We need a new front for our 600 A, 480 V panelboards: the cover, with a door in it, that closes off a breaker box set into a corridor wall. Building staff open the door to switch breakers and read the circuit list, and it must lock against everybody else. Electricians grumble that they have to take a whole front down to reach the wiring either side of the breakers. With ours, one person with a screwdriver should get at it while the front stays on the wall. Plan on 3,000 a year, at a works cost under 200 dollars.

The box is fixed: 508 x 1,943 mm, 146 deep, with a 22 mm lip turned in round its mouth, flush with the plaster or up to 6 mm back. It has eight 1/4-20 tapped holes, centred, in two columns 483 apart and four rows 547 apart. The plate round the breakers is 310 x 1,730, centred, and gets adjusted to 42 mm behind the wall surface. The breaker handles fill its middle 225 x 1,500, which must be clear with the door open. Hide the plaster for at least 15 mm round the box, and stay within 10 mm of the wall when shut. Two fitters can lift 32 kg, but they shouldn't have to hold the weight while starting the screws.

It's indoors, UL 50 Type 1 and UL 67. With the door open, a 12 mm finger mustn't reach the wiring. Door to box is 0.1 ohm at most. Opening should need no more than 30 N at a finger. A 100 N tug on a locked handle, or 100 N on the edge of the open door, mustn't bend anything. We're an ordinary enclosure firm: shears, lasers, turret punches, press brakes, presses, welding, a machine shop and a paint line, with moulders, foundries, die casters, toolmakers and hardware catalogues within easy reach.

## Design

The brief asks for two openings in one cover. Staff need a door onto the breaker handles. An electrician needs almost the whole front out of the way, without lifting it down. Three load cases follow: 100 N at the edge of the open door, 100 N on a locked handle, and the front's own weight while the screws are started.

**Two things that swing**

A front that hooks on and lifts off is the simplest, but it puts over 25 kg in one person's arms. Hinging the whole front at its outer edge fails too, because the box offers nothing to hinge on except its tapped holes. So I split the front. A strip 66 mm wide on the right keeps its four screws, and the rest swings on it once the four left screws are out. The seam is 206 mm right of centre. With the hinge's knuckles taken off, that leaves about 436 of the 464 mm between the box's lips open, and the last 28 mm is reached round the strip.

For the seam I buy a continuous hinge, 1,829 mm long with 1 mm leaves, and spot weld it behind both sheets. Its pin lies level with the face, so the frame can fold back until it meets the strip's screw heads, several degrees short of flat. Each leaf reaches 16 mm, which fits between the barrier flange, ending at 189 mm, and the box lip, starting at 232 mm.

The front is 546 x 1,981 mm, so it covers 19 mm beyond the box all round. The screw holes are 9.5 mm, which gives a 1/4-20 screw about 1.6 mm of play each way.

Frame, strip and door are 2.5 mm DC01 steel. The three sheets weigh about 20.7 kg (1.056 m² x 2.5 mm x 7.85) and the whole front 28.6 kg. In 3 mm sheet it would reach 32.8 kg and break the allowance.

Cost settles how the door is made. A folded pan would be stiffer, but it needs its own blank. A flat door can be the piece that drops out of the frame's opening, which saves nearly 11 kg of steel per front. The turret punch parts it with a 2.5 mm slot, and that slot becomes the door's gap. The door is 309 x 1,778 mm in an opening of 314 x 1,783.

**Keeping fingers out of the gutters**

With the door open, the space between frame and breaker plate has to be walled off. I weld four bent channels of 1.5 mm steel behind the frame. The side walls end 36.75 mm behind the wall surface, 5.25 mm short of the plate. Their lips turn outward, with the cut edges away from the hand. The end walls stand beyond the plate's ends, so their lips turn inward 30 mm to lap it, 2.75 mm clear.

The same channels back the door's gap. Only the latch-side face is level with the frame's back. The other three fall away, so the painted door bears on one side only and cannot be held off by its hinge side.

**Hanging the door**

A second continuous hinge in the door's gap would be the obvious choice. Its knuckle needs a 6 mm slot, though, so the drop-out would need another long cut, and its leaf would want the same strip of frame as the barrier flange. Instead I put four pins behind the frame, 12 mm outside the opening. Cranked leaves, 100 mm tall and 2.5 mm thick, reach round the frame's edge to the door.

As the door opens, its rear edge swings at 15.9 mm from the pin, past the frame's front corner at 15.0. With a 1.5 mm gap the two would touch. The crank meets the frame at 96 degrees and is the door's stop. 100 N at the free edge, 323.5 mm from the pin, gives 8.1 N·m per crank if the four share it evenly. On a section modulus of 104 mm³ that is 78 MPa, against a yield of about 200. A pull at a corner puts an estimated 76% on the nearest crank, or 237 MPa, so the cranks must be thicker: one that takes it all needs over 162 mm³ (32,350 / 200).

Each crank passes through a window in the hinge-side channel and fills most of it. At 12,000 a year the leaves earn progressive dies, and the 5 mm pins are cold headed.

**A catch within 10 mm of the wall**

A projecting turn handle would break the 10 mm limit. I use a handle that folds flush into a pocket, moulded in black glass-filled nylon with 2 mm walls. The handle is a bell crank: lifted 40 degrees, its toe pushes a bolt down 7.2 mm. The bolt sits 5 mm behind its keeper, so 2.2 mm is spare. A 25 degree ramp on the nose lets the door be pushed shut without touching the handle.

One handle with rods to top and bottom would hold a 1,778 mm door better, but it adds rods, guides and fitting time. I take two separate latches, 702 mm apart. The price is that both must be lifted together.

Beyond the latches a flat door is soft: 50 N at a free corner would spring it about 17 mm, and at 14.5 a 12 mm finger gets behind it. So a Z-shaped stiffener of 2 mm steel, 17.5 mm deep and 1,740 long, is spot welded up the door's back beside the latches. With 60 mm of the door's sheet it has 8,600 mm⁴. The bolts hold it 702 mm apart, the lower one 587 from its corner. At 100 N it would give 8.2 mm by itself (100 x 587² x 1,289 / (3 x 210,000 x 8,600)). The corner lies 1.25 times as far from the hinge pins, which makes 12.8 mm there. The flat sheet by itself would give 34. Together they hold the corner to 9.3 mm, and play and bending across the door bring that to about 11.

A bought 16 mm cam lock below each handle turns its tab end-on under the bolt's tail, leaving 1 mm of movement. A 100 N tug at the handle's end becomes 263 N at the toe (26 / 9.87 mm). It bends the bolt's lug at 3.3 mm from its root: 877 N·mm on 16 mm³, or 55 MPa, against about 220 for zinc. Handle and bolt are zinc die castings. At 6,000 sets a year the mould and dies are justified.

**Weight, earth and assembly**

A channel welded low on the frame stands on the box's lower lip. It holds the screw holes 0.5 mm below their centres, inside the screws' play. Its bearing edges run straight for 16 mm behind the frame, so a box set 6 mm back still carries it. Beyond that, 10 degree ramps lift a frame that has sunk by up to 2 mm. At 3,000 a year it is laser cut and bent, with no die.

Powder coat insulates hinges, so two 6 mm² leads bridge them, from door to frame and from frame to strip. They run between weld studs that are capped during coating. Serrated screw heads cut the paint into the strip.

Keepers and hinges go onto their channels first, then the channels onto the frame, lying face down. The door, with its stiffener already on, is shimmed in its opening and welded to the cranks. The continuous hinge, strip and studs follow, and the welded front is coated in grey powder with the door ajar. Each handle is pinned into its housing, and the housing goes in from the front. The lock follows from the front, then its nut and tab, the bolt, the spring and the retainer from behind. The circuit card's sleeve and the earth leads come last.

**Check against the brief**

- Wiring reached by one person, front on the wall: 436 of 464 mm opens with four screws out, but not shown until the stays' angle is worked out.
- Breaker field, 225 x 1,500 mm: met. 254 mm is clear at the keepers, the narrowest place, with 5 mm to spare on that side; the height is 1,694 mm.
- Locked against others: to be tested at the door's free corners, where I estimate 11 mm at a 100 N pull, short of the 14.5 that lets a finger in. A lever can still prise them out. Met at the latches, where each locked bolt stays about 4 mm behind its keeper. The mounting screws can still be undone from outside; whether they need tamper-resistant heads is yet to be asked of the buyer.
- Plaster cover: met, 17.4 mm against 15, with the screws' play used up.
- Projection: met. The lock heads stand 6.5 mm off the wall, about 7 of the 10 allowed with the door pulled to the end of its play. The mounting screws' heads must stay under 7.5 mm high.
- Mass: met as drawn, 28.6 kg of the 32, without the stays.
- Weight off the fitters while starting screws: met, with the holes 0.5 mm low in 1.6 mm of play, though someone still steadies the front.
- Box set 6 mm back: open. The lip still carries the front, but tightening the strip's screws would tip it in over the plaster's edge. It needs spacers against the lip, which aren't in the model yet.
- 12 mm finger: to be tested. I estimate 9.6 mm at most beside a crank.
- 0.1 ohm: to be tested. The leads themselves add under 2 milliohms.
- 30 N at the finger: to be tested, estimated at 12 to 20 N per handle.
- 100 N on a locked handle: to be tested. The bolt's lug is safe by the sum above, but the pivot pin's press fit already strains its nylon seats by about 1% (0.03 on 2.97 mm), and the tug comes on top of that.
- 100 N on the open door: missed at its corners with the frame screwed down, until the cranks are thickened; the channels' corner welds must be sound. Missed with the left screws out, where I estimate yield from about 7 N at the door's stop and 23 N on the folded-back frame. Before release, stays at the frame's free edge must stop it short of the strip and carry this load past the hinge, with both gutters still in reach. Where they hold on to the box, and at what angle they stop the frame with the door shut or open, has to be worked out. The first front needs a proof load.
- UL 50 and UL 67: to be tested.
- Cost: not costed; the works cost must be worked out against the 200 dollars before release. The drop-out door, bought hinge and locks, and dies only for the repeated small pieces serve it.

The flat door's corners stay open: even stiffened, they yield to a lever. They need catches of their own or a folded edge, neither of them drawn so far. The handles begin 112.5 mm from the centre, so the stiffener passes in front of the outer ones, 24.5 mm off the plate, and so do the unlocked locks' tabs, which reach in to 107 mm, 24.3 off it. How far the breaker handles stand out of the plate is still to be checked before release; beyond 24.3 mm they would keep the door from shutting. The stays must keep within the 3.4 kg left below 32, and the model still lacks them.

design.py (build123d, millimetres) builds the pieces and their assembly, and ends with product, the parts list, where each made piece names the folder of its shop programs. Its other words: bodies: what moves as one, the first standing still; joins: how the copies of a body hold; joints: a tree, each at 0 in the pose drawn; after: joints that move first; holds_by: the pair that keeps a setting, or hand, or load; stops: copies that meet at the end of a range; followers: pushed along until they touch; springs: their two ends; order: each copy with the way it comes from, and how far; show: about six seconds of the product at work; stands: false if it is held, hung or bolted down; mounted: what a wall, door or bench holds; part_of: the larger machine; yearly: how many are made in a year; spec: the ratings, loads, sizes and flows of such a product; tools: tool points with their payload; harnesses: wires and cables with their ends, holds and runs, cut to length.

FILE: design.py
"""Hinged flush front of a 600 A panelboard, with a door and two locking latches."""
from math import asin, atan2, cos, degrees, hypot, radians, sin, tan

from build123d import *

# Front: its back sits on a 20 x 76.5 in panelboard box (UL 50 Type 1)
WIDTH, HEIGHT = 546, 1981
SHEET = 2.5  # about 12 gauge
DOOR_W, DOOR_H = 309, 1778
GAP = 2.5  # lets the door's edge swing past the frame's
CORNER_R = 2  # on the corners that a hand meets
SEAM_X, SEAM = 206, 1.5
HOLE_D, HOLE_COLUMNS, HOLE_PITCH, HOLE_ROWS = 9.5, 483, 547, 4  # for 1/4-20 screws, whose serrated heads cut the paint and earth the front
BOX_H, BOX_LIP = 1943, 22
MID = HEIGHT / 2
OPENING_W, OPENING_H = DOOR_W + 2 * GAP, DOOR_H + 2 * GAP
FRAME_X = (-WIDTH / 2, SEAM_X - SEAM / 2)
STRIP_X = (SEAM_X + SEAM / 2, WIDTH / 2)

PIANO_W, PIANO_T, PIANO_PIN, PIANO_KNUCKLES, PIANO_PLAY = 32, 1, 2.5, 73, 0.2
PIANO_L, PIANO_ROOM = 1829, 0.75  # 72 in, let into the seam so that it ends inside the box's lips
PIANO_R = PIANO_PIN / 2 + PIANO_T
LET_IN_W, LET_IN_L = 2 * (PIANO_R + PIANO_ROOM), PIANO_L + 2 * PIANO_ROOM
TRIM_SWING = 180

# Rabbets: they shut off the wiring gutters. A path is the middle of a bent sheet; here x runs outward from the opening and y rearward
BEND_R = 2  # inside every bend
RABBET_T, RABBET_LAP, DOOR_LAP, JIG_D = 1.5, 32, 12.7, 5
SIDE_WALL, LIP, END_WALL, BARRIER = 36, 12, 38.5, 30  # the lips turn away from the hand, at the dead front
RABBET_FACE, HINGE_FACE = GAP + DOOR_LAP - RABBET_T / 2, 20
RELIEF_X, HINGE_RELIEF, END_RELIEF = 5, 4.5, 1.2  # these faces fall away, so that the painted door bears only on the latch side
LAP_PATH = [(RABBET_LAP, RABBET_T / 2), (RELIEF_X, RABBET_T / 2)]
LATCH_SIDE_PATH = [LAP_PATH[0], (-RABBET_FACE, RABBET_T / 2), (-RABBET_FACE, SIDE_WALL), (LIP - RABBET_FACE, SIDE_WALL)]
HINGE_SIDE_PATH = [*LAP_PATH, (-HINGE_FACE, RABBET_T / 2 + HINGE_RELIEF), (-HINGE_FACE, SIDE_WALL), (LIP - HINGE_FACE, SIDE_WALL)]
END_PATH = [*LAP_PATH, (-RABBET_FACE, RABBET_T / 2 + END_RELIEF), (-RABBET_FACE, END_WALL), (-RABBET_FACE - BARRIER, END_WALL)]
CORNER_GAP = 0.3  # closed by the corner welds
SIDE_L = DOOR_H - 2 * (DOOR_LAP + CORNER_GAP)
END_L = OPENING_W + 2 * RABBET_LAP

HINGES, HINGE_PITCH, HINGE_INSET, LEAF_T = 4, 520, 12, 2.5
PIN_D, PIN_L, PIN_HEAD_D, PIN_HEAD_H, PIN_POINT, PIN_PLAY = 5, 141, 8, 1.5, 0.5, 0.3
FIXED_W, CRANK_W, END_PLAY, CURL = 140, 100, 0.3, 285
CRANK_REACH, CRANK_DEPTH, CRANK_FOOT, HINGE_ROOM = 17.5, 16, 32, 1
FIXED_R, CRANK_R = (PIN_D + LEAF_T) / 2, (PIN_D + PIN_PLAY + LEAF_T) / 2
FIXED_PATH = [(RABBET_LAP - HINGE_INSET, -FIXED_R), (0, -FIXED_R)]
PIN_BACK = RABBET_T + LEAF_T + PIN_D / 2
HINGE_X, HINGE_Y = OPENING_W / 2 + HINGE_INSET, SHEET + PIN_BACK
CRANK_PATH = [(-CRANK_REACH - CRANK_FOOT, LEAF_T / 2 - PIN_BACK), (-CRANK_REACH, LEAF_T / 2 - PIN_BACK),
              (-CRANK_REACH, CRANK_DEPTH), (-CRANK_R, CRANK_DEPTH), (-CRANK_R, 0)]
KNUCKLE_R = CRANK_R + LEAF_T / 2
NOTCH_X, NOTCH_W = KNUCKLE_R + HINGE_ROOM / 2, CRANK_W + 2 * END_PLAY
HINGE_WINDOW_X, HINGE_WINDOW_H = (-13, HINGE_INSET + NOTCH_X), CRANK_W + 2 * HINGE_ROOM
DOOR_SWING = 90 + degrees(atan2(PIN_BACK, HINGE_INSET) - asin(KNUCKLE_R / hypot(PIN_BACK, HINGE_INSET)))

# Latch, drawn on the door's face: x to the right, y up, z toward the user
LATCH_X, LATCH_PITCH = -127, 702
FACE_W, FACE_H, FACE_T, FACE_R, EDGE_R = 30, 90, 3, 2, 0.8
POCKET_W, POCKET_Y, POCKET_R = 22, (-13, 40), 1
HANDLE_W, HANDLE_Y = 21, (4, 38)
LOCK_Y, LOCK_SEAT = -29, 2
WALL, FLOOR, DRAFT, PLAY = 2, -13.5, 1, 0.2
BODY_W, BODY_Y, BODY_BACK = POCKET_W + 2 * WALL, (POCKET_Y[0] - WALL, POCKET_Y[1] + WALL), FLOOR - WALL
CUT_PLAY = 0.4  # round the tray, for punching and paint
CUTOUT_W, CUTOUT_Y = BODY_W + 2 * CUT_PLAY, (BODY_Y[0] - CUT_PLAY, BODY_Y[1] + CUT_PLAY)

# Handle: a bell crank, whose toe pushes the bolt straight down
PIVOT_Y, PIVOT_Z, PIVOT_D, PIVOT_SEAT_D, LIFT = 30, -2.5, 3, 2.97, 40  # a light press: the door's cut-out shuts the pin in
HANDLE_T, CHEEK_T, CHEEK_PITCH, CHEEK_EYE, FOOT_Y = 2.5, 2, 18, 4, (15, 19)
KEEL_T, KEEL_Y, KEEL_KNEE, TOE_ARM, TOE_R = 5, 21, -9, 10.5, 2
STOP_PITCH, STOP_L = 10.5, 3.5
HANDLE_BACK = FACE_T - HANDLE_T
TOE_Y, TOE_Z = PIVOT_Y + TOE_ARM * sin(radians(LIFT / 2)), PIVOT_Z - TOE_ARM * cos(radians(LIFT / 2))
STOP_Z = PIVOT_Z + (HANDLE_BACK - PIVOT_Z) * cos(radians(LIFT)) - (HANDLE_Y[1] - PIVOT_Y) * sin(radians(LIFT))

# Bolt, spring and retainer
BOLT_W, BOLT_Y, BOLT_T, BOLT_WALL, BOLT_R, BOLT_DRAFT, STROKE = 13, (-8, 51.5), 8, 3, 0.6, 2, 7.5
NOSE_W, NOSE_T, NOSE_LAND, RAMP_ANGLE = 10, 15, 1, 25
LUG_W, LUG_L, LUG_TOP, LUG_SLOT_W = 6, 4, -10.5, 7
SPRING_D, SPRING_WIRE, SPRING_COILS, SPRING_FREE, SPRING_L, SPRING_ROOM, SPRING_Y = 7, 0.7, 9, 28, 20, 7.6, -2
BOSSES, BOSS_D, PILOT_D, PILOT_DEPTH = [(-8.8, 29), (8.8, 29)], 7, 2.8, 8.5
RETAINER_SCREW, SCREW_HOLE = (3.5, 9.5, 6.6, 2.9, 1.4), 4  # thread, length, head across and high, point
RETAINER_Y, NOSE_ROOM = (-7, 44), 0.5
FITTING_T = 2  # retainers, trim rest and door stiffener
BOLT_FRONT = BODY_BACK - PLAY
BOLT_BACK = BOLT_FRONT - BOLT_T
RAIL_BACK = BOLT_BACK - PLAY
SPRING_Z, SHOULDER_Y = BOLT_FRONT - BOLT_T / 2, SPRING_Y + SPRING_L + BOLT_WALL
LUG_Y = TOE_Y - TOE_R + (TOE_Z - BOLT_FRONT) * tan(radians(BOLT_DRAFT))
RAMP_Y = BOLT_Y[1] - (NOSE_T - NOSE_LAND) * tan(radians(RAMP_ANGLE))
FORK_W, FORK_Y = NOSE_W + 2 * NOSE_ROOM, RAMP_Y - BOLT_WALL - STROKE - NOSE_ROOM
RETAINER_PATH = [(RETAINER_Y[0], FITTING_T / 2 - RAIL_BACK), (RETAINER_Y[1], FITTING_T / 2 - RAIL_BACK), (RETAINER_Y[1], SHEET)]

# Key cylinder: a 16 mm cam lock, ordered with a short cam, in its double-D hole of 16.2 x 13.7
LOCK_HEAD_D, LOCK_HEAD_H, PLUG_D, KEYWAY = 19, 2, 11, (2.3, 6.8, 12.5)
LOCK_D, LOCK_FLATS, LOCK_L, NUT_AF, NUT_T = 16, 13.5, 20, 19, 2.5
TAB_L, TAB_W, TAB_T, TAB_R, TAB_SQUARE, KEY_TURN = 20, 13, 2, 3, 6, 90
TAB_SCREW, TAB_TAP, TAB_FRONT = (4, 6, 8, 3.1, 0.4), 7, -LOCK_L - PLAY
WASHER_D, WASHER_BORE, WASHER_T, WASHER_SPLIT = 7.6, 4.1, 0.9, 0.3
LOCK_HOLE_D, LOCK_HOLE_FLATS = LOCK_D + PLAY, LOCK_FLATS + PLAY

# Keepers: angles on the latch rabbet's wall, behind which the bolts rise
KEEPER_T, KEEPER_W, KEEPER_BASE, KEEPER_REACH, ENGAGEMENT = 2.5, 40, 22, 24, 5
KEEPER_PLAY = 0.5  # four coats of powder take 0.3 of it
KEEPER_PATH = [(KEEPER_T / 2, KEEPER_BASE), (KEEPER_T / 2, KEEPER_T / 2), (KEEPER_REACH, KEEPER_T / 2)]
KEEPER_X, KEEPER_Y, KEEPER_Z = -DOOR_W / 2 + DOOR_LAP, -BOLT_FRONT - KEEPER_PLAY - KEEPER_T, BOLT_Y[1] - ENGAGEMENT + KEEPER_W / 2

# Trim rest: an upright channel, whose cut edges stand on the box's lower lip with the screw holes in line; its ramps take up a frame that has sunk
REST_CLEAR, REST_W, REST_BASE, REST_LEG, REST_RAMP, REST_ANGLE = 0.5, 60, 22, 16, 12, 10
REST_Z = (HEIGHT - BOX_H) / 2 + BOX_LIP + REST_CLEAR
REST_X, REST_REACH, REST_RISE = (REST_W - FITTING_T) / 2, REST_LEG + REST_RAMP, REST_RAMP * tan(radians(REST_ANGLE))
REST_PATH = [(-REST_X, REST_REACH), (-REST_X, FITTING_T / 2), (REST_X, FITTING_T / 2), (REST_X, REST_REACH)]

# Earth jumpers across both hinge lines: ring terminals on ISO 13918 weld studs, under DIN 6923 serrated nuts
STUD_D, STUD_L, STUD_FLANGE_D, STUD_FLANGE_T, RING_T = 6, 12, 7.5, 1, 1
EARTH_NUT_AF, EARTH_NUT_H, EARTH_NUT_D, EARTH_NUT_RIM = 10, 6, 14.2, 1.1
FRONT, BEHIND, ABOVE, BELOW, LEFT, RIGHT = [0, -1, 0], [0, 1, 0], [0, 0, 1], [0, 0, -1], [-1, 0, 0], [1, 0, 0]
STUDS = [("Hinge rabbet-1", (OPENING_W / 2 - HINGE_FACE - RABBET_T / 2, 22, 420), LEFT), ("Door-1", (110, SHEET, 600), BEHIND),
         ("Fixed strip-1", (220, SHEET, 58), BEHIND), ("Hinge rabbet-1", (178, SHEET + RABBET_T, 330), BEHIND)]

# Door stiffener: a Z up the door's back, between the latches and the circuit directory; no deeper than the locks' tabs
STIFFENER_X, STIFFENER_L, STIFFENER_FOOT, STIFFENER_LIP, STIFFENER_DEPTH = -89.5, 1740, 15, 13, 17.5
STIFFENER_PATH = [(-STIFFENER_FOOT, FITTING_T / 2), (0, FITTING_T / 2),
                  (0, STIFFENER_DEPTH - FITTING_T / 2), (STIFFENER_LIP, STIFFENER_DEPTH - FITTING_T / 2)]

# Circuit directory on the door's back
SLEEVE_Z, SLEEVE_W, SLEEVE_H, SLEEVE_R, BORDER = 1260, 150, 280, 3, 10
BORDER_T, FILM_T, CARD_W, CARD_H, CARD_T = 1, 0.5, 127, 280, 0.5


def spaced(count, pitch):
    return [(k - (count - 1) / 2) * pitch for k in range(count)]


HOLE_ZS, HINGE_ZS, LATCH_ZS = spaced(HOLE_ROWS, HOLE_PITCH), spaced(HINGES, HINGE_PITCH), spaced(2, LATCH_PITCH)
ON_BASE = (Align.CENTER, Align.CENTER, Align.MIN)
HANGING = (Align.CENTER, Align.CENTER, Align.MAX)


def span(size, middle=0):
    return middle - size / 2, middle + size / 2


def patch(xs, ys, radius=0):
    """A rectangle between two x and two y."""
    with BuildSketch() as sketch:
        with Locations((xs[0], ys[0])):
            Rectangle(xs[1] - xs[0], ys[1] - ys[0], align=Align.MIN)
        if radius:
            fillet(sketch.vertices(), radius)
    return sketch.sketch


def bent_section(path, thickness, curl=0):
    """A sheet bent along a path; its end may curl round the origin."""
    with BuildSketch() as section:
        with BuildLine():
            if len(path) > 2:
                FilletPolyline(path, radius=BEND_R + thickness / 2)
            else:
                Line(path)
            if curl:
                x, y = path[-1]
                CenterArc((0, 0), hypot(x, y), degrees(atan2(y, x)), curl)
        trace(line_width=thickness)
    return section.sketch


def bent_strip(path, thickness, length):
    """A length of bent sheet, with round corners where its path ends."""
    with BuildPart() as strip:
        extrude(bent_section(path, thickness), length / 2, both=True)
        fillet([strip.edges().sort_by_distance((*path[-1], z))[0] for z in span(length)], CORNER_R)
    return strip.part


def disc(diameter, flats=0):
    """A circle, or with flats a double-D."""
    with BuildSketch() as sketch:
        Circle(diameter / 2)
        if flats:
            Rectangle(2 * diameter, flats, mode=Mode.INTERSECT)
    return sketch.sketch


def make_trim_frame():
    with BuildPart() as frame:
        with BuildSketch() as outline:
            add(patch(FRAME_X, span(HEIGHT)))
            fillet(outline.vertices().group_by(Axis.X)[0], CORNER_R)
            Rectangle(OPENING_W, OPENING_H, mode=Mode.SUBTRACT)
            add(patch(span(LET_IN_W, SEAM_X), span(LET_IN_L)), mode=Mode.SUBTRACT)
            with Locations([(-HOLE_COLUMNS / 2, z) for z in HOLE_ZS]):
                Circle(HOLE_D / 2, mode=Mode.SUBTRACT)
        extrude(amount=-SHEET)
    return frame.part


def make_fixed_strip():
    with BuildPart() as strip:
        with BuildSketch() as outline:
            add(patch(STRIP_X, span(HEIGHT)))
            fillet(outline.vertices().group_by(Axis.X)[-1], CORNER_R)
            add(patch(span(LET_IN_W, SEAM_X), span(LET_IN_L)), mode=Mode.SUBTRACT)
            with Locations([(HOLE_COLUMNS / 2, z) for z in HOLE_ZS]):
                Circle(HOLE_D / 2, mode=Mode.SUBTRACT)
        extrude(amount=-SHEET)
    return strip.part


def make_door():
    with BuildPart() as door:
        with BuildSketch():
            RectangleRounded(DOOR_W, DOOR_H, CORNER_R)
            for z in LATCH_ZS:
                add(patch(span(CUTOUT_W, LATCH_X), (z + CUTOUT_Y[0], z + CUTOUT_Y[1])), mode=Mode.SUBTRACT)
                with Locations((LATCH_X, z + LOCK_Y)):
                    add(disc(LOCK_HOLE_D, LOCK_HOLE_FLATS), mode=Mode.SUBTRACT)
        extrude(amount=-SHEET)
    return door.part


def make_latch_rabbet():
    with BuildPart() as rabbet:
        extrude(bent_section(LATCH_SIDE_PATH, RABBET_T), SIDE_L / 2, both=True)
        with BuildSketch(Plane.XZ):  # holes that locate the keepers' welding jig
            with Locations([(RABBET_LAP / 2, z) for z in LATCH_ZS]):
                Circle(JIG_D / 2)
        extrude(amount=-RABBET_T, mode=Mode.SUBTRACT)
    return rabbet.part


def make_hinge_rabbet():
    with BuildPart() as rabbet:
        extrude(bent_section(HINGE_SIDE_PATH, RABBET_T), SIDE_L / 2, both=True)
        with BuildSketch(Plane.XZ):
            for z in HINGE_ZS:
                add(patch(HINGE_WINDOW_X, span(HINGE_WINDOW_H, z)))
        extrude(amount=-RABBET_T - HINGE_RELIEF, mode=Mode.SUBTRACT)
    return rabbet.part


def make_end_rabbet():
    return bent_strip(END_PATH, RABBET_T, END_L)


def make_keeper():
    return bent_strip(KEEPER_PATH, KEEPER_T, KEEPER_W)


def make_door_stiffener():
    return bent_strip(STIFFENER_PATH, FITTING_T, STIFFENER_L)


def make_trim_rest():
    low, high = span(REST_BASE)
    with BuildPart() as rest:
        extrude(bent_section(REST_PATH, FITTING_T), REST_BASE / 2, both=True)
        with BuildSketch(Plane.YZ) as flange:  # ramps on both edges, so that it is welded on either way up
            Polygon((0, low), (REST_LEG, low), (REST_REACH, low + REST_RISE),
                    (REST_REACH, high - REST_RISE), (REST_LEG, high), (0, high), align=None)
            fillet(flange.vertices().group_by(Axis.X)[-1], CORNER_R)
        extrude(amount=REST_W, both=True, mode=Mode.INTERSECT)
    return rest.part


def make_fixed_leaf():
    with BuildPart() as leaf:
        extrude(bent_section(FIXED_PATH, LEAF_T, -CURL), FIXED_W / 2, both=True)
        Box(2 * NOTCH_X, 2 * NOTCH_X, NOTCH_W, mode=Mode.SUBTRACT)
    return leaf.part


def make_cranked_leaf():
    with BuildPart() as leaf:
        extrude(bent_section(CRANK_PATH, LEAF_T, CURL), CRANK_W / 2, both=True)
    return leaf.part


PIN_PROFILE = [(0, -PIN_L), (PIN_D / 2 - PIN_POINT, -PIN_L), (PIN_D / 2, 2 * PIN_POINT - PIN_L), (PIN_D / 2, 0), (PIN_HEAD_D / 2, 0),
               (PIN_HEAD_D / 2, PIN_HEAD_H - PIN_POINT), (PIN_HEAD_D / 2 - PIN_POINT, PIN_HEAD_H), (0, PIN_HEAD_H)]


def make_hinge_pin():
    with BuildPart() as pin:
        with BuildSketch(Plane.XZ):
            Polygon(PIN_PROFILE, align=None)
        revolve()
    return pin.part


def piano_leaf(side):
    """A leaf of the continuous hinge, notched for the knuckles of the other."""
    knuckle = PIANO_L / PIANO_KNUCKLES
    with BuildPart() as leaf:
        with BuildSketch():  # the leaf is sold rolled, with a rounded offset
            Circle(PIANO_R)
            add(patch(sorted((side * PIANO_PIN / 2, side * PIANO_R)), (0, SHEET)))
            add(patch(sorted((side * PIANO_PIN / 2, side * PIANO_W / 2)), (SHEET, SHEET + PIANO_T)))
        extrude(amount=PIANO_L / 2, both=True)
        with Locations([(0, 0, z) for z in spaced(PIANO_KNUCKLES, knuckle)[max(side, 0)::2]]):
            Box(2 * SHEET, 2 * SHEET, knuckle + PIANO_PLAY, mode=Mode.SUBTRACT)
    return leaf.part


def make_trim_hinge_fixed():
    with BuildPart() as leaf:
        add(piano_leaf(1))
        Cylinder(PIANO_PIN / 2, PIANO_L)
    return leaf.part


def make_trim_hinge_moving():
    with BuildPart() as leaf:
        add(piano_leaf(-1))
        Cylinder((PIANO_PIN + PIANO_PLAY / 2) / 2, PIANO_L, mode=Mode.SUBTRACT)
    return leaf.part


def drafted(outline, start, end, angle=DRAFT):
    """An outline extruded from one height to another, and drafted toward the second."""
    base = Plane((0, 0, start), z_dir=(0, 0, end - start))
    with BuildPart() as prism:
        extrude(Pos(Z=start) * outline, abs(end - start), dir=base.z_dir)
        draft(prism.faces().sort_by(Axis.Z)[1:-1], base, angle)
    return prism.part


def finger_pocket():
    with BuildPart() as pocket:
        add(drafted(patch(span(POCKET_W), POCKET_Y, POCKET_R), FACE_T, FLOOR))
        fillet(pocket.edges().group_by(Axis.Z)[0], WALL / 4)
    return pocket.part


def pivot_bore(diameter, length=FACE_W):
    return Solid.make_cylinder(diameter / 2, length, Plane((-length / 2, PIVOT_Y, PIVOT_Z), z_dir=(1, 0, 0)))


def make_latch_housing():
    guides = [(BOLT_W, (RETAINER_Y[0], SHOULDER_Y - STROKE)), (NOSE_W, (SHOULDER_Y + WALL, POCKET_Y[1]))]
    rails = [patch(span(WALL, x), ys) for width, ys in guides for x in span(width + 2 * PLAY + WALL)]
    spring_seat = patch(span(SPRING_D), (SPRING_Y - WALL, SPRING_Y), BOLT_R)
    lug_slot = patch(span(LUG_SLOT_W), (LUG_Y - LUG_L - STROKE, TOE_Y + TOE_R + 2 * PLAY), BOLT_R)
    with BuildPart() as housing:
        add(drafted(patch(span(FACE_W), span(FACE_H), FACE_R), 0, FACE_T))  # flange
        fillet(housing.edges().group_by(Axis.Z)[-1], EDGE_R)
        add(drafted(patch(span(BODY_W), BODY_Y, POCKET_R + WALL), 0, BODY_BACK))  # tray
        add(finger_pocket(), mode=Mode.SUBTRACT)
        with GridLocations(STOP_PITCH, 0, 2, 1):  # the lifted handle's tail lands on these ribs
            add(drafted(patch(span(WALL), (POCKET_Y[1] - STOP_L, POCKET_Y[1] + WALL / 2)), FLOOR, STOP_Z))
        for rib in *rails, spring_seat:
            add(drafted(rib, BODY_BACK, RAIL_BACK))
        with Locations(BOSSES):
            add(drafted(disc(BOSS_D), BODY_BACK, RAIL_BACK))
            add(drafted(disc(PILOT_D), RAIL_BACK, RAIL_BACK + PILOT_DEPTH, DRAFT / 2), mode=Mode.SUBTRACT)
        add(drafted(lug_slot, BODY_BACK, FLOOR), mode=Mode.SUBTRACT)
        with Locations((0, LOCK_Y)):
            add(drafted(disc(LOCK_HOLE_D, LOCK_HOLE_FLATS), 0, LOCK_SEAT, -DRAFT), mode=Mode.SUBTRACT)
            add(drafted(disc(LOCK_HEAD_D + 2 * PLAY), FACE_T, LOCK_SEAT), mode=Mode.SUBTRACT)
        add(pivot_bore(PIVOT_SEAT_D), mode=Mode.SUBTRACT)
    return housing.part


def make_latch_handle():
    tail = (HANDLE_Y[1] - POCKET_R, HANDLE_BACK)
    knee = (TOE_Y - TOE_R - (KEEL_KNEE - TOE_Z) * tan(radians(BOLT_DRAFT)), KEEL_KNEE)
    with BuildPart() as keel:  # ends in the toe that drives the bolt
        add(drafted(patch(span(KEEL_T), HANDLE_Y), HANDLE_BACK, BODY_BACK))
        with BuildSketch(Plane.YZ):
            Polygon((KEEL_Y, HANDLE_BACK), knee, (TOE_Y - TOE_R, TOE_Z), (TOE_Y + TOE_R, TOE_Z), tail, align=None)
            with Locations((TOE_Y, TOE_Z)):
                Circle(TOE_R)
        extrude(amount=HANDLE_W, both=True, mode=Mode.INTERSECT)
    with BuildPart() as handle:
        with GridLocations(CHEEK_PITCH, 0, 2, 1):  # cheeks
            add(drafted(patch(span(CHEEK_T), HANDLE_Y), HANDLE_BACK, FLOOR))
        with BuildSketch(Plane.YZ):  # their feet meet the floor when shut
            Polygon((FOOT_Y[0] - WALL, HANDLE_BACK), (FOOT_Y[0], FLOOR), (FOOT_Y[1], FLOOR),
                    (PIVOT_Y + CHEEK_EYE, PIVOT_Z - CHEEK_EYE), tail, align=None)
        extrude(amount=HANDLE_W, both=True, mode=Mode.INTERSECT)
        add(drafted(patch(span(HANDLE_W), HANDLE_Y, POCKET_R), HANDLE_BACK, FACE_T))
        fillet(handle.edges().group_by(Axis.Z)[-1], EDGE_R)
        add(keel.part)
        add(pivot_bore(PIVOT_D + PLAY), mode=Mode.SUBTRACT)
    return handle.part


def make_latch_bolt():
    (tail, tip), nose_back = BOLT_Y, BOLT_FRONT - NOSE_T
    with BuildSketch() as outline:
        add(patch(span(BOLT_W), (tail, SHOULDER_Y)))  # locked, the tab stands end-on under this tail
        add(patch(span(NOSE_W), (SHOULDER_Y, tip)))
        add(patch(span(SPRING_ROOM), (tail + BOLT_WALL, SPRING_Y + SPRING_L)), mode=Mode.SUBTRACT)
        fillet(outline.vertices(), BOLT_R)
    with BuildPart() as bolt:
        add(drafted(outline.sketch, BOLT_FRONT, nose_back, BOLT_DRAFT))
        with BuildSketch(Plane.YZ):
            Polygon((tip, BOLT_FRONT - NOSE_LAND), (RAMP_Y, nose_back), (tip, nose_back), align=None)  # closing ramp
            Polygon((tail, BOLT_BACK), (tail, nose_back), (RAMP_Y - WALL, nose_back), (RAMP_Y - BOLT_WALL, BOLT_BACK), align=None)
        extrude(amount=BOLT_W, both=True, mode=Mode.SUBTRACT)
        coring = patch(span(NOSE_W - 2 * BOLT_WALL), (SHOULDER_Y, tip + BOLT_WALL), POCKET_R)
        add(drafted(coring, nose_back, BOLT_FRONT - BOLT_WALL, BOLT_DRAFT), mode=Mode.SUBTRACT)
        add(drafted(patch(span(LUG_W), (LUG_Y - LUG_L, LUG_Y), BOLT_R), BOLT_FRONT, LUG_TOP, BOLT_DRAFT))  # lug for the handle's toe
    return bolt.part


def make_return_spring():
    with BuildPart() as spring:
        with BuildSketch():
            Circle(SPRING_D / 2)
            Circle(SPRING_D / 2 - SPRING_WIRE, mode=Mode.SUBTRACT)
        extrude(amount=SPRING_L)
    return spring.part


def make_latch_retainer():
    """Covers the bolt; its forked leg stands behind the door and keeps the housing's top in. The lock nut clamps the housing's foot."""
    with BuildPart() as retainer:
        extrude(bent_section(RETAINER_PATH, FITTING_T), BODY_W / 2, both=True)
        with BuildSketch(Plane.XZ.offset(RAIL_BACK)):
            with Locations([(y, -x) for x, y in BOSSES]):
                Circle(SCREW_HOLE / 2)
            add(patch((FORK_Y, BOLT_Y[1]), span(FORK_W), FITTING_T / 2))
        extrude(amount=RAIL_BACK, both=True, mode=Mode.SUBTRACT)
    return retainer.part


def make_pivot_pin():
    with BuildPart() as pin:
        Cylinder(PIVOT_D / 2, BODY_W, align=ON_BASE)
        chamfer(pin.edges().filter_by(GeomType.CIRCLE), PIVOT_D / 10)
    return pin.part


def pan_screw(diameter, length, head_d, head_h, point):
    with BuildPart() as screw:
        Cylinder(head_d / 2, head_h, align=ON_BASE)
        fillet(screw.edges().group_by(Axis.Z)[-1], head_h / 2)
        Cylinder(diameter / 2, length, align=HANGING)
        chamfer(screw.edges().group_by(Axis.Z)[0], point)
        with Locations((0, 0, head_h)):
            for turn in 0, 90:
                Box(diameter, diameter / 4, head_h, rotation=(0, 0, turn), mode=Mode.SUBTRACT)
    return screw.part


def make_retainer_screw():
    return pan_screw(*RETAINER_SCREW)


def make_tab_screw():
    return pan_screw(*TAB_SCREW)


def make_tab_washer():
    with BuildPart() as washer:
        with BuildSketch():
            Circle(WASHER_D / 2)
            Circle(WASHER_BORE / 2, mode=Mode.SUBTRACT)
            add(patch((0, WASHER_D), span(WASHER_SPLIT)), mode=Mode.SUBTRACT)
        extrude(amount=WASHER_T)
    return washer.part


def make_lock_barrel():
    with BuildPart() as barrel:
        Cylinder(LOCK_HEAD_D / 2, LOCK_HEAD_H, align=ON_BASE)
        chamfer(barrel.edges().group_by(Axis.Z)[-1], EDGE_R)
        extrude(disc(LOCK_D, LOCK_FLATS), -LOCK_L)
        Hole((PLUG_D + PLAY / 2) / 2)
    return barrel.part


def make_lock_plug():
    with BuildPart() as plug:
        with Locations((0, 0, LOCK_HEAD_H)):
            Cylinder(PLUG_D / 2, LOCK_HEAD_H - TAB_FRONT, align=HANGING)
            Box(*KEYWAY, align=HANGING, mode=Mode.SUBTRACT)
        with Locations((0, 0, TAB_FRONT)):
            Box(TAB_SQUARE, TAB_SQUARE, TAB_T - PLAY, align=HANGING)
        with Locations((0, 0, TAB_FRONT - TAB_T)):
            Cylinder(TAB_SCREW[0] / 2, TAB_TAP, align=ON_BASE, mode=Mode.SUBTRACT)
    return plug.part


def make_lock_tab():
    with BuildPart() as tab:
        with BuildSketch(Plane.XY.offset(TAB_FRONT)) as outline:
            add(patch((0, TAB_L), span(TAB_W)))
            fillet(outline.vertices().group_by(Axis.X)[-1], TAB_R)
            Circle(TAB_W / 2)
            Rectangle(TAB_SQUARE, TAB_SQUARE, mode=Mode.SUBTRACT)
        extrude(amount=-TAB_T)
    return tab.part


def make_lock_nut():
    with BuildPart() as nut:
        with BuildSketch():
            RegularPolygon(NUT_AF / 2, 6, major_radius=False)
            Circle(LOCK_D / 2, mode=Mode.SUBTRACT)
        extrude(amount=-NUT_T)
    return nut.part


def make_earth_stud():
    with BuildPart() as stud:
        Cylinder(STUD_FLANGE_D / 2, STUD_FLANGE_T, align=ON_BASE)
        Cylinder(STUD_D / 2, STUD_L, align=ON_BASE)
        chamfer(stud.edges().group_by(Axis.Z)[-1], STUD_D / 10)
    return stud.part


def make_earth_nut():
    with BuildPart() as nut:  # without the teeth under its flange
        with BuildSketch():
            RegularPolygon(EARTH_NUT_AF / 2, 6, major_radius=False)
        extrude(amount=EARTH_NUT_H)
        Cylinder(EARTH_NUT_D / 2, EARTH_NUT_RIM, align=ON_BASE)
        Hole(STUD_D / 2)
    return nut.part


def make_sleeve_border():
    with BuildPart() as border:
        with BuildSketch() as outline:
            add(patch(span(SLEEVE_W), (0, SLEEVE_H)))
            add(patch(span(SLEEVE_W - 2 * BORDER), (BORDER, SLEEVE_H)), mode=Mode.SUBTRACT)
            fillet(outline.vertices(), SLEEVE_R)
        extrude(amount=-BORDER_T)
    return border.part


def make_sleeve_window():
    with BuildPart() as window:
        extrude(patch(span(SLEEVE_W), (0, SLEEVE_H), SLEEVE_R), -FILM_T)
    return window.part


def make_directory_card():
    with BuildPart() as card:
        extrude(patch(span(CARD_W), (0, CARD_H), SLEEVE_R), -CARD_T)
    return card.part


def facing(x, y, z):
    """Stands a piece up, its z toward the user."""
    return Location((x, y, z), (90, 0, 0))


if __name__ == "__main__":
    hinges = [Location((HINGE_X, HINGE_Y, MID + z)) for z in HINGE_ZS]
    latches = [facing(LATCH_X, 0, MID + z) for z in LATCH_ZS]
    studs = [Plane(at, z_dir=way).location for _, at, way in STUDS]
    end_rabbet, keeper, retainer, screw = make_end_rabbet(), make_keeper(), make_latch_retainer(), make_retainer_screw()
    fixed_leaf, cranked_leaf, hinge_pin = make_fixed_leaf(), make_cranked_leaf(), make_hinge_pin()
    housing, handle, bolt, spring = make_latch_housing(), make_latch_handle(), make_latch_bolt(), make_return_spring()
    pivot_pin, barrel, plug, nut = make_pivot_pin(), make_lock_barrel(), make_lock_plug(), make_lock_nut()
    assembly = Compound(children=[
        facing(0, 0, MID) * make_fixed_strip(),  # Fixed strip-1
        facing(0, 0, MID) * make_trim_frame(),  # Trim frame-1
        facing(0, 0, MID) * make_door(),  # Door-1
        Location((STIFFENER_X, SHEET, MID)) * make_door_stiffener(),  # Door stiffener-1
        Location((SEAM_X, 0, MID)) * make_trim_hinge_fixed(),  # Trim hinge fixed-1
        Location((SEAM_X, 0, MID)) * make_trim_hinge_moving(),  # Trim hinge moving-1
        Location((-OPENING_W / 2, SHEET, MID), (0, 180, 0)) * make_latch_rabbet(),  # Latch rabbet-1
        Location((OPENING_W / 2, SHEET, MID)) * make_hinge_rabbet(),  # Hinge rabbet-1
        Location((0, SHEET, MID - OPENING_H / 2), (0, 90, 0)) * end_rabbet,  # End rabbet-1
        Location((0, SHEET, MID + OPENING_H / 2), (0, -90, 0)) * end_rabbet,  # End rabbet-2
        Location((0, SHEET, REST_Z + REST_BASE / 2)) * make_trim_rest(),  # Trim rest-1
        *[Location((KEEPER_X, KEEPER_Y, MID + z + KEEPER_Z)) * keeper for z in LATCH_ZS],  # Keeper
        *[at * fixed_leaf for at in hinges],  # Fixed leaf
        *[at * cranked_leaf for at in hinges],  # Cranked leaf
        *[at * Location((0, 0, FIXED_W / 2)) * hinge_pin for at in hinges],  # Hinge pin
        *[at * housing for at in latches],  # Latch housing
        *[at * handle for at in latches],  # Latch handle
        *[at * Location((-BODY_W / 2, PIVOT_Y, PIVOT_Z), (0, 90, 0)) * pivot_pin for at in latches],  # Pivot pin
        *[at * bolt for at in latches],  # Latch bolt
        *[at * Location((0, SPRING_Y, SPRING_Z), (-90, 0, 0)) * spring for at in latches],  # Return spring
        *[Location((LATCH_X, 0, MID + z), (0, -90, 0)) * retainer for z in LATCH_ZS],  # Latch retainer
        *[at * Location((x, y, RAIL_BACK - FITTING_T), (180, 0, 0)) * screw for at in latches for x, y in BOSSES],  # Retainer screw
        *[at * Location((0, LOCK_Y, LOCK_SEAT)) * barrel for at in latches],  # Lock barrel
        *[at * Location((0, LOCK_Y, LOCK_SEAT)) * plug for at in latches],  # Lock plug
        *[at * Location((0, LOCK_Y, LOCK_SEAT)) * make_lock_tab() for at in latches],  # Lock tab
        *[at * Location((0, LOCK_Y, LOCK_SEAT + TAB_FRONT - TAB_T - WASHER_T)) * make_tab_washer() for at in latches],  # Tab washer
        *[at * Location((0, LOCK_Y, LOCK_SEAT + TAB_FRONT - TAB_T - WASHER_T), (180, 0, 0)) * make_tab_screw() for at in latches],  # Tab screw
        *[at * Location((0, LOCK_Y, -SHEET)) * nut for at in latches],  # Lock nut
        *[at * make_earth_stud() for at in studs],  # Earth stud
        *[at * Location((0, 0, STUD_FLANGE_T + RING_T)) * make_earth_nut() for at in studs],  # Earth nut
        facing(0, SHEET, SLEEVE_Z) * make_sleeve_border(),  # Sleeve border-1
        facing(0, SHEET + BORDER_T, SLEEVE_Z) * make_sleeve_window(),  # Sleeve window-1
        facing(0, SHEET, SLEEVE_Z + BORDER) * make_directory_card(),  # Directory card-1
    ])

GREY = "#a4abb6 paint"
# The continuous hinge is bought bare and coated with the welded front
PIANO = {"bought": f"continuous hinge {PIANO_W} x {PIANO_T}, {PIANO_L} long, offset leaves, plain steel, undrilled", "material": "steel DC01", "finish": GREY}
LOCK = {"bought": f"cam lock {LOCK_D} x {LOCK_L}, cam {TAB_L}, 2 keys, keyed alike", "material": "zinc die-cast", "finish": "chrome"}
HINGE_NOS = range(1, HINGES + 1)
LATCHES = {n: MID + z for n, z in enumerate(LATCH_ZS, 1)}
RABBETS = ["Latch rabbet-1", "Hinge rabbet-1", "End rabbet-1", "End rabbet-2"]


def made(material, finish, *names):
    return {name: {"folder": name.lower().replace(" ", "_"), "material": material, "finish": finish} for name in names}


def screws(n):
    return [f"Retainer screw-{2 * n - 1}", f"Retainer screw-{2 * n}"]


def earth_points(*numbers):
    return [f"Earth {piece}-{n}" for n in numbers for piece in ("stud", "nut")]


def latch_joints(n, z):
    return [
        {"name": f"handle {n}", "type": "hinge", "on": "door", "moves": f"handle {n}",
         "at": [LATCH_X, -PIVOT_Z, z + PIVOT_Y], "axis": [-1, 0, 0], "range": [0, LIFT]},
        {"name": f"bolt {n}", "type": "slide", "on": "door", "moves": f"bolt {n}",
         "at": [LATCH_X, -SPRING_Z, z + SHOULDER_Y], "axis": BELOW, "range": [0, STROKE]},
        {"name": f"lock {n}", "type": "hinge", "on": "door", "moves": f"plug {n}", "at": [LATCH_X, 0, z + LOCK_Y],
         "axis": FRONT, "range": [0, KEY_TURN], "holds_by": [f"Lock barrel-{n}", f"Lock plug-{n}"]},
    ]


def hinge_steps(n):
    return [
        {"put": [f"Fixed leaf-{n}"], "from": BEHIND, "travel": 50},
        {"put": [f"Cranked leaf-{n}"], "from": FRONT, "travel": 30},
        {"put": [f"Hinge pin-{n}"], "from": ABOVE, "travel": PIN_L},
    ]


def latch_steps(n):
    return [
        {"group": f"latch {n}", "steps": [
            {"put": [f"Latch housing-{n}"]},
            {"put": [f"Latch handle-{n}"], "from": FRONT, "travel": 30},
            {"put": [f"Pivot pin-{n}"], "from": RIGHT, "travel": 30}]},
        {"put": [f"@latch {n}"], "from": FRONT, "travel": 30},
        {"put": [f"Lock barrel-{n}", f"Lock plug-{n}"], "from": FRONT, "travel": 30},
        {"put": [f"Lock nut-{n}"], "from": BEHIND, "travel": 50},
        {"put": [f"Lock tab-{n}"], "from": BEHIND, "travel": 50},
        {"put": [f"Tab washer-{n}"], "from": BEHIND, "travel": 50},
        {"put": [f"Tab screw-{n}"], "from": BEHIND, "travel": 50},
        {"put": [f"Latch bolt-{n}"], "from": BEHIND, "travel": 50},  # greased
        {"put": [f"Return spring-{n}"], "from": BEHIND, "travel": 50},
        {"put": [f"Latch retainer-{n}"], "from": BEHIND, "travel": 50},
        {"put": screws(n), "from": BEHIND, "travel": 50},
    ]


def earth_jumper(name, lower, upper, length, through):
    """A wire between two earth studs, which crosses its hinge along the axis."""
    def ring(n, out):
        _, at, way = STUDS[n - 1]
        return {"on": f"Earth stud-{n}", "by": f"ring M{STUD_D}", "at": list(Vector(at) + Vector(way) * STUD_FLANGE_T), "out": out, "row": way}
    return {"name": name, "after": "Directory card-1", "ends": {"lower": ring(lower, ABOVE), "upper": ring(upper, BELOW)},
            "runs": [["lower", length, through, "upper"]], "wires": [["PE", "lower.1", "upper.1", "6 mm2 flex green-yellow"]]}


product = {
    "name": "Hinged panelboard front with door",
    "yearly": 3000,
    "part_of": "panelboard",
    "stands": False,
    "mounted": ["Fixed strip-1"],  # in service four of the installer's eight screws also hold the frame to the box
    "pieces": {
        **made("steel DC01", GREY, "Fixed strip", "Trim frame", "Door", "Latch rabbet", "Hinge rabbet", "End rabbet",
               "Trim rest", "Keeper", "Fixed leaf", "Cranked leaf", "Door stiffener"),
        **made("cold-heading steel C10C", GREY, "Hinge pin"),
        **made("PA6-GF30 V0", "black plastic", "Latch housing"),
        **made("zinc", "black paint", "Latch handle"),
        **made("zinc", "nickel", "Latch bolt"),
        **made("spring steel", "spring steel", "Return spring"),
        **made("steel DC01", "zinc steel", "Latch retainer"),
        **made("PVC", "clear", "Sleeve border", "Sleeve window"),
        **made("card", "white card", "Directory card"),
        "Trim hinge fixed": {**PIANO, "grams": 350},
        "Trim hinge moving": {**PIANO, "grams": 275},
        "Pivot pin": {"bought": f"ISO2338 {PIVOT_D}x{BODY_W}"},
        "Retainer screw": {"bought": "TAPPING {}x{}".format(*RETAINER_SCREW)},
        "Tab screw": {"bought": "ISO7045 M{}x{}".format(*TAB_SCREW)},
        "Tab washer": {"bought": "spring lock washer M4, DIN 127 B, 4.1 x 7.6 x 0.9", "material": "zinc steel", "finish": "zinc steel", "grams": 0.2},
        "Lock barrel": {**LOCK, "grams": 12, "threads": [{"male": True, "d": LOCK_D, "pitch": 1, "from": [0, 0, 0], "to": [0, 0, -LOCK_L]}]},
        "Lock plug": {**LOCK, "finish": "zinc steel", "grams": 10, "threads": [
            {"male": False, "d": TAB_SCREW[0], "pitch": 0.7, "from": [0, 0, TAB_FRONT - TAB_T + PLAY], "to": [0, 0, TAB_FRONT - TAB_T + TAB_TAP]}]},
        "Lock tab": {**LOCK, "material": "zinc steel", "finish": "zinc steel", "grams": 4},
        "Lock nut": {**LOCK, "grams": 2, "threads": [{"male": False, "d": LOCK_D, "pitch": 1, "from": [0, 0, 0], "to": [0, 0, -NUT_T]}]},
        "Earth stud": {"bought": f"weld stud M{STUD_D} x {STUD_L}, ISO 13918 PT, steel 4.8, copper plated", "material": "mild steel S235",
                       "finish": "copper plated steel", "grams": 2.3,
                       "threads": [{"male": True, "d": STUD_D, "pitch": 1, "from": [0, 0, STUD_FLANGE_T + RING_T], "to": [0, 0, STUD_L]}]},
        "Earth nut": {"bought": f"serrated flange nut M{STUD_D}, class 8, zinc plated, DIN 6923", "material": "steel, class 8", "finish": "zinc steel",
                      "grams": 3.8, "threads": [{"male": False, "d": STUD_D, "pitch": 1, "from": [0, 0, 0], "to": [0, 0, EARTH_NUT_H]}]},
    },
    "bodies": {
        "strip": ["Fixed strip-1", "Trim hinge fixed-1", *earth_points(3)],
        "frame": ["Trim frame-1", "Trim hinge moving-1", "Trim rest-1", *RABBETS, *[f"Keeper-{n}" for n in LATCHES], *earth_points(1, 4),
                  *[f"{piece}-{n}" for piece in ("Fixed leaf", "Hinge pin") for n in HINGE_NOS]],
        "door": ["Door-1", "Door stiffener-1", "Sleeve border-1", "Sleeve window-1", "Directory card-1", *screws(1), *screws(2), *earth_points(2),
                 *[f"Cranked leaf-{n}" for n in HINGE_NOS],
                 *[f"{piece}-{n}" for n in LATCHES
                   for piece in ("Latch housing", "Pivot pin", "Return spring", "Latch retainer", "Lock barrel", "Lock nut")]],
        **{f"handle {n}": [f"Latch handle-{n}"] for n in LATCHES},
        **{f"bolt {n}": [f"Latch bolt-{n}"] for n in LATCHES},
        **{f"plug {n}": [f"Lock plug-{n}", f"Lock tab-{n}", f"Tab washer-{n}", f"Tab screw-{n}"] for n in LATCHES},
    },
    "joins": [  # spot welds every 50, two at least on a fitting, unless said otherwise
        ["Trim hinge fixed-1", "Fixed strip-1", "weld"],
        # the walls of the end rabbets are also MIG tacked to the frame at both ends
        *[[copy, "Trim frame-1", "weld"] for copy in ["Trim hinge moving-1", "Trim rest-1", *RABBETS]],
        *[[side, end, "weld"] for side in RABBETS[:2] for end in RABBETS[2:]],  # MIG fillets along the walls
        *[[f"Keeper-{n}", "Latch rabbet-1", "weld"] for n in LATCHES],
        *[[f"Fixed leaf-{n}", "Hinge rabbet-1", "weld"] for n in HINGE_NOS],  # MIG tacked at both ends, then spot welded through to the frame
        *[[f"Cranked leaf-{n}", "Door-1", "weld"] for n in HINGE_NOS],
        ["Door stiffener-1", "Door-1", "weld"],
        *[[f"Hinge pin-{n}", f"Fixed leaf-{n}", "crimp"] for n in HINGE_NOS],
        *[[f"Earth stud-{n}", sheet, "weld"] for n, (sheet, _, _) in enumerate(STUDS, 1)],  # stud welds; capped for coating
        *[[f"Pivot pin-{n}", f"Latch housing-{n}", "press"] for n in LATCHES],
        ["Sleeve window-1", "Sleeve border-1", "weld"],  # heat seal
        ["Sleeve border-1", "Door-1", "glue"],  # self-adhesive
        ["Directory card-1", "Sleeve border-1", "rests"],
    ],
    "joints": [
        {"name": "trim", "type": "hinge", "on": "strip", "moves": "frame", "at": [SEAM_X, 0, MID], "axis": ABOVE,
         "range": [0, TRIM_SWING], "holds_by": "hand"},
        {"name": "door", "type": "hinge", "on": "frame", "moves": "door", "at": [HINGE_X, HINGE_Y, MID], "axis": ABOVE,
         "range": [0, DOOR_SWING], "after": {f"handle {n}": LIFT for n in LATCHES}},
        *[joint for n, z in LATCHES.items() for joint in latch_joints(n, z)],
    ],
    "stops": [
        {"joint": "trim", "at": TRIM_SWING, "between": ["Trim frame-1", "Fixed strip-1"]},
        {"joint": "door", "at": 0, "between": ["Door-1", "Latch rabbet-1"]},
        *[{"joint": "door", "at": DOOR_SWING, "between": [f"Cranked leaf-{n}", "Trim frame-1"]} for n in HINGE_NOS],
        *[{"joint": f"handle {n}", "at": at, "between": [f"Latch handle-{n}", f"Latch housing-{n}"]} for n in LATCHES for at in (0, LIFT)],
        *[{"joint": f"bolt {n}", "at": at, "between": [f"Latch bolt-{n}", f"{piece}-{n}"]}
          for n in LATCHES for at, piece in ((0, "Latch handle"), (STROKE, "Latch housing"))],
    ],
    "followers": [{"joint": f"bolt {n}", "between": [f"Latch bolt-{n}", f"Latch handle-{n}"], "toward": -1} for n in LATCHES],
    "springs": [{"copy": f"Return spring-{n}", "from": [f"bolt {n}", [LATCH_X, -SPRING_Z, z + SPRING_Y + SPRING_L]],
                 "to": ["door", [LATCH_X, -SPRING_Z, z + SPRING_Y]]} for n, z in LATCHES.items()],
    "harnesses": [earth_jumper("Door earth", 1, 2, 195, [72, 16, 510]), earth_jumper("Trim earth", 3, 4, 280, [203, 25, 195])],
    "order": [
        {"put": ["Trim frame-1"]},
        {"group": "latch side", "steps": [{"put": ["Latch rabbet-1"]}, {"put": ["Keeper-1", "Keeper-2"], "from": BEHIND, "travel": 50}]},
        {"put": ["@latch side"], "from": BEHIND, "travel": 50},
        {"group": "hinge side", "steps": [{"put": ["Hinge rabbet-1"]}, *[step for n in HINGE_NOS for step in hinge_steps(n)]]},
        {"put": ["@hinge side"], "from": BEHIND, "travel": 50},
        {"put": ["End rabbet-1", "End rabbet-2", "Trim rest-1"], "from": BEHIND, "travel": 50},
        {"group": "stiffened door", "steps": [{"put": ["Door-1"]}, {"put": ["Door stiffener-1"], "from": BEHIND, "travel": 50}]},
        {"put": ["@stiffened door"], "from": FRONT, "travel": 30},
        {"put": ["Trim hinge fixed-1", "Trim hinge moving-1"], "from": BEHIND, "travel": 50},
        {"put": ["Fixed strip-1"], "from": FRONT, "travel": 30},
        *[{"put": [f"Earth stud-{n}"], "from": way, "travel": 50} for n, (_, _, way) in enumerate(STUDS, 1)],
        *[step for n in LATCHES for step in latch_steps(n)],  # after the welded front is powder coated, with its door ajar
        {"group": "sleeve", "steps": [{"put": ["Sleeve border-1"]}, {"put": ["Sleeve window-1"], "from": BEHIND, "travel": 10}]},
        {"put": ["@sleeve"], "from": BEHIND, "travel": 50},
        {"put": ["Directory card-1"], "path": [[0, 0, SLEEVE_H], [0, 50, 0]]},
        *[{"put": [f"Earth nut-{n}"], "from": way, "travel": 50} for n, (_, _, way) in enumerate(STUDS, 1)],
    ],
    "show": [
        {"move": {"handle 1": LIFT, "handle 2": LIFT}, "seconds": 0.6},
        {"move": {"door": 90}, "seconds": 1.4},
        {"move": {"door": 0}, "seconds": 1.2},
        {"move": {"handle 1": 0, "handle 2": 0}, "seconds": 0.4},
        {"move": {"lock 1": KEY_TURN, "lock 2": KEY_TURN}, "seconds": 0.5},
        {"move": {"trim": 100}, "seconds": 1.3},
        {"move": {"trim": 0}, "seconds": 1.1},
    ],
    "spec": {
        "size": [WIDTH, None, HEIGHT], "grams": 28600,
        "mates": [["Fixed strip-1", f"holes {HOLE_PITCH}"], ["Trim frame-1", f"holes {HOLE_PITCH}"],
                  ["Trim rest-1", "panelboard box lip"]],
        "swap": {"pull": FRONT, "grip": "Trim frame-1", "release": "eight mounting screws", "live": False, "tools": True},
        # Ratings of the panel behind; with the door open, its dead front covers the live parts
        "volts": 480, "amps": 600, "hz": 60, "ka": 65, "watts_lost": 0, "cooling": "AN", "ip": 20,
        "work": [{"drive": f"handle {n}", "by": "finger", "out": f"bolt {n}", "travel": 7} for n in LATCHES],
    },
}
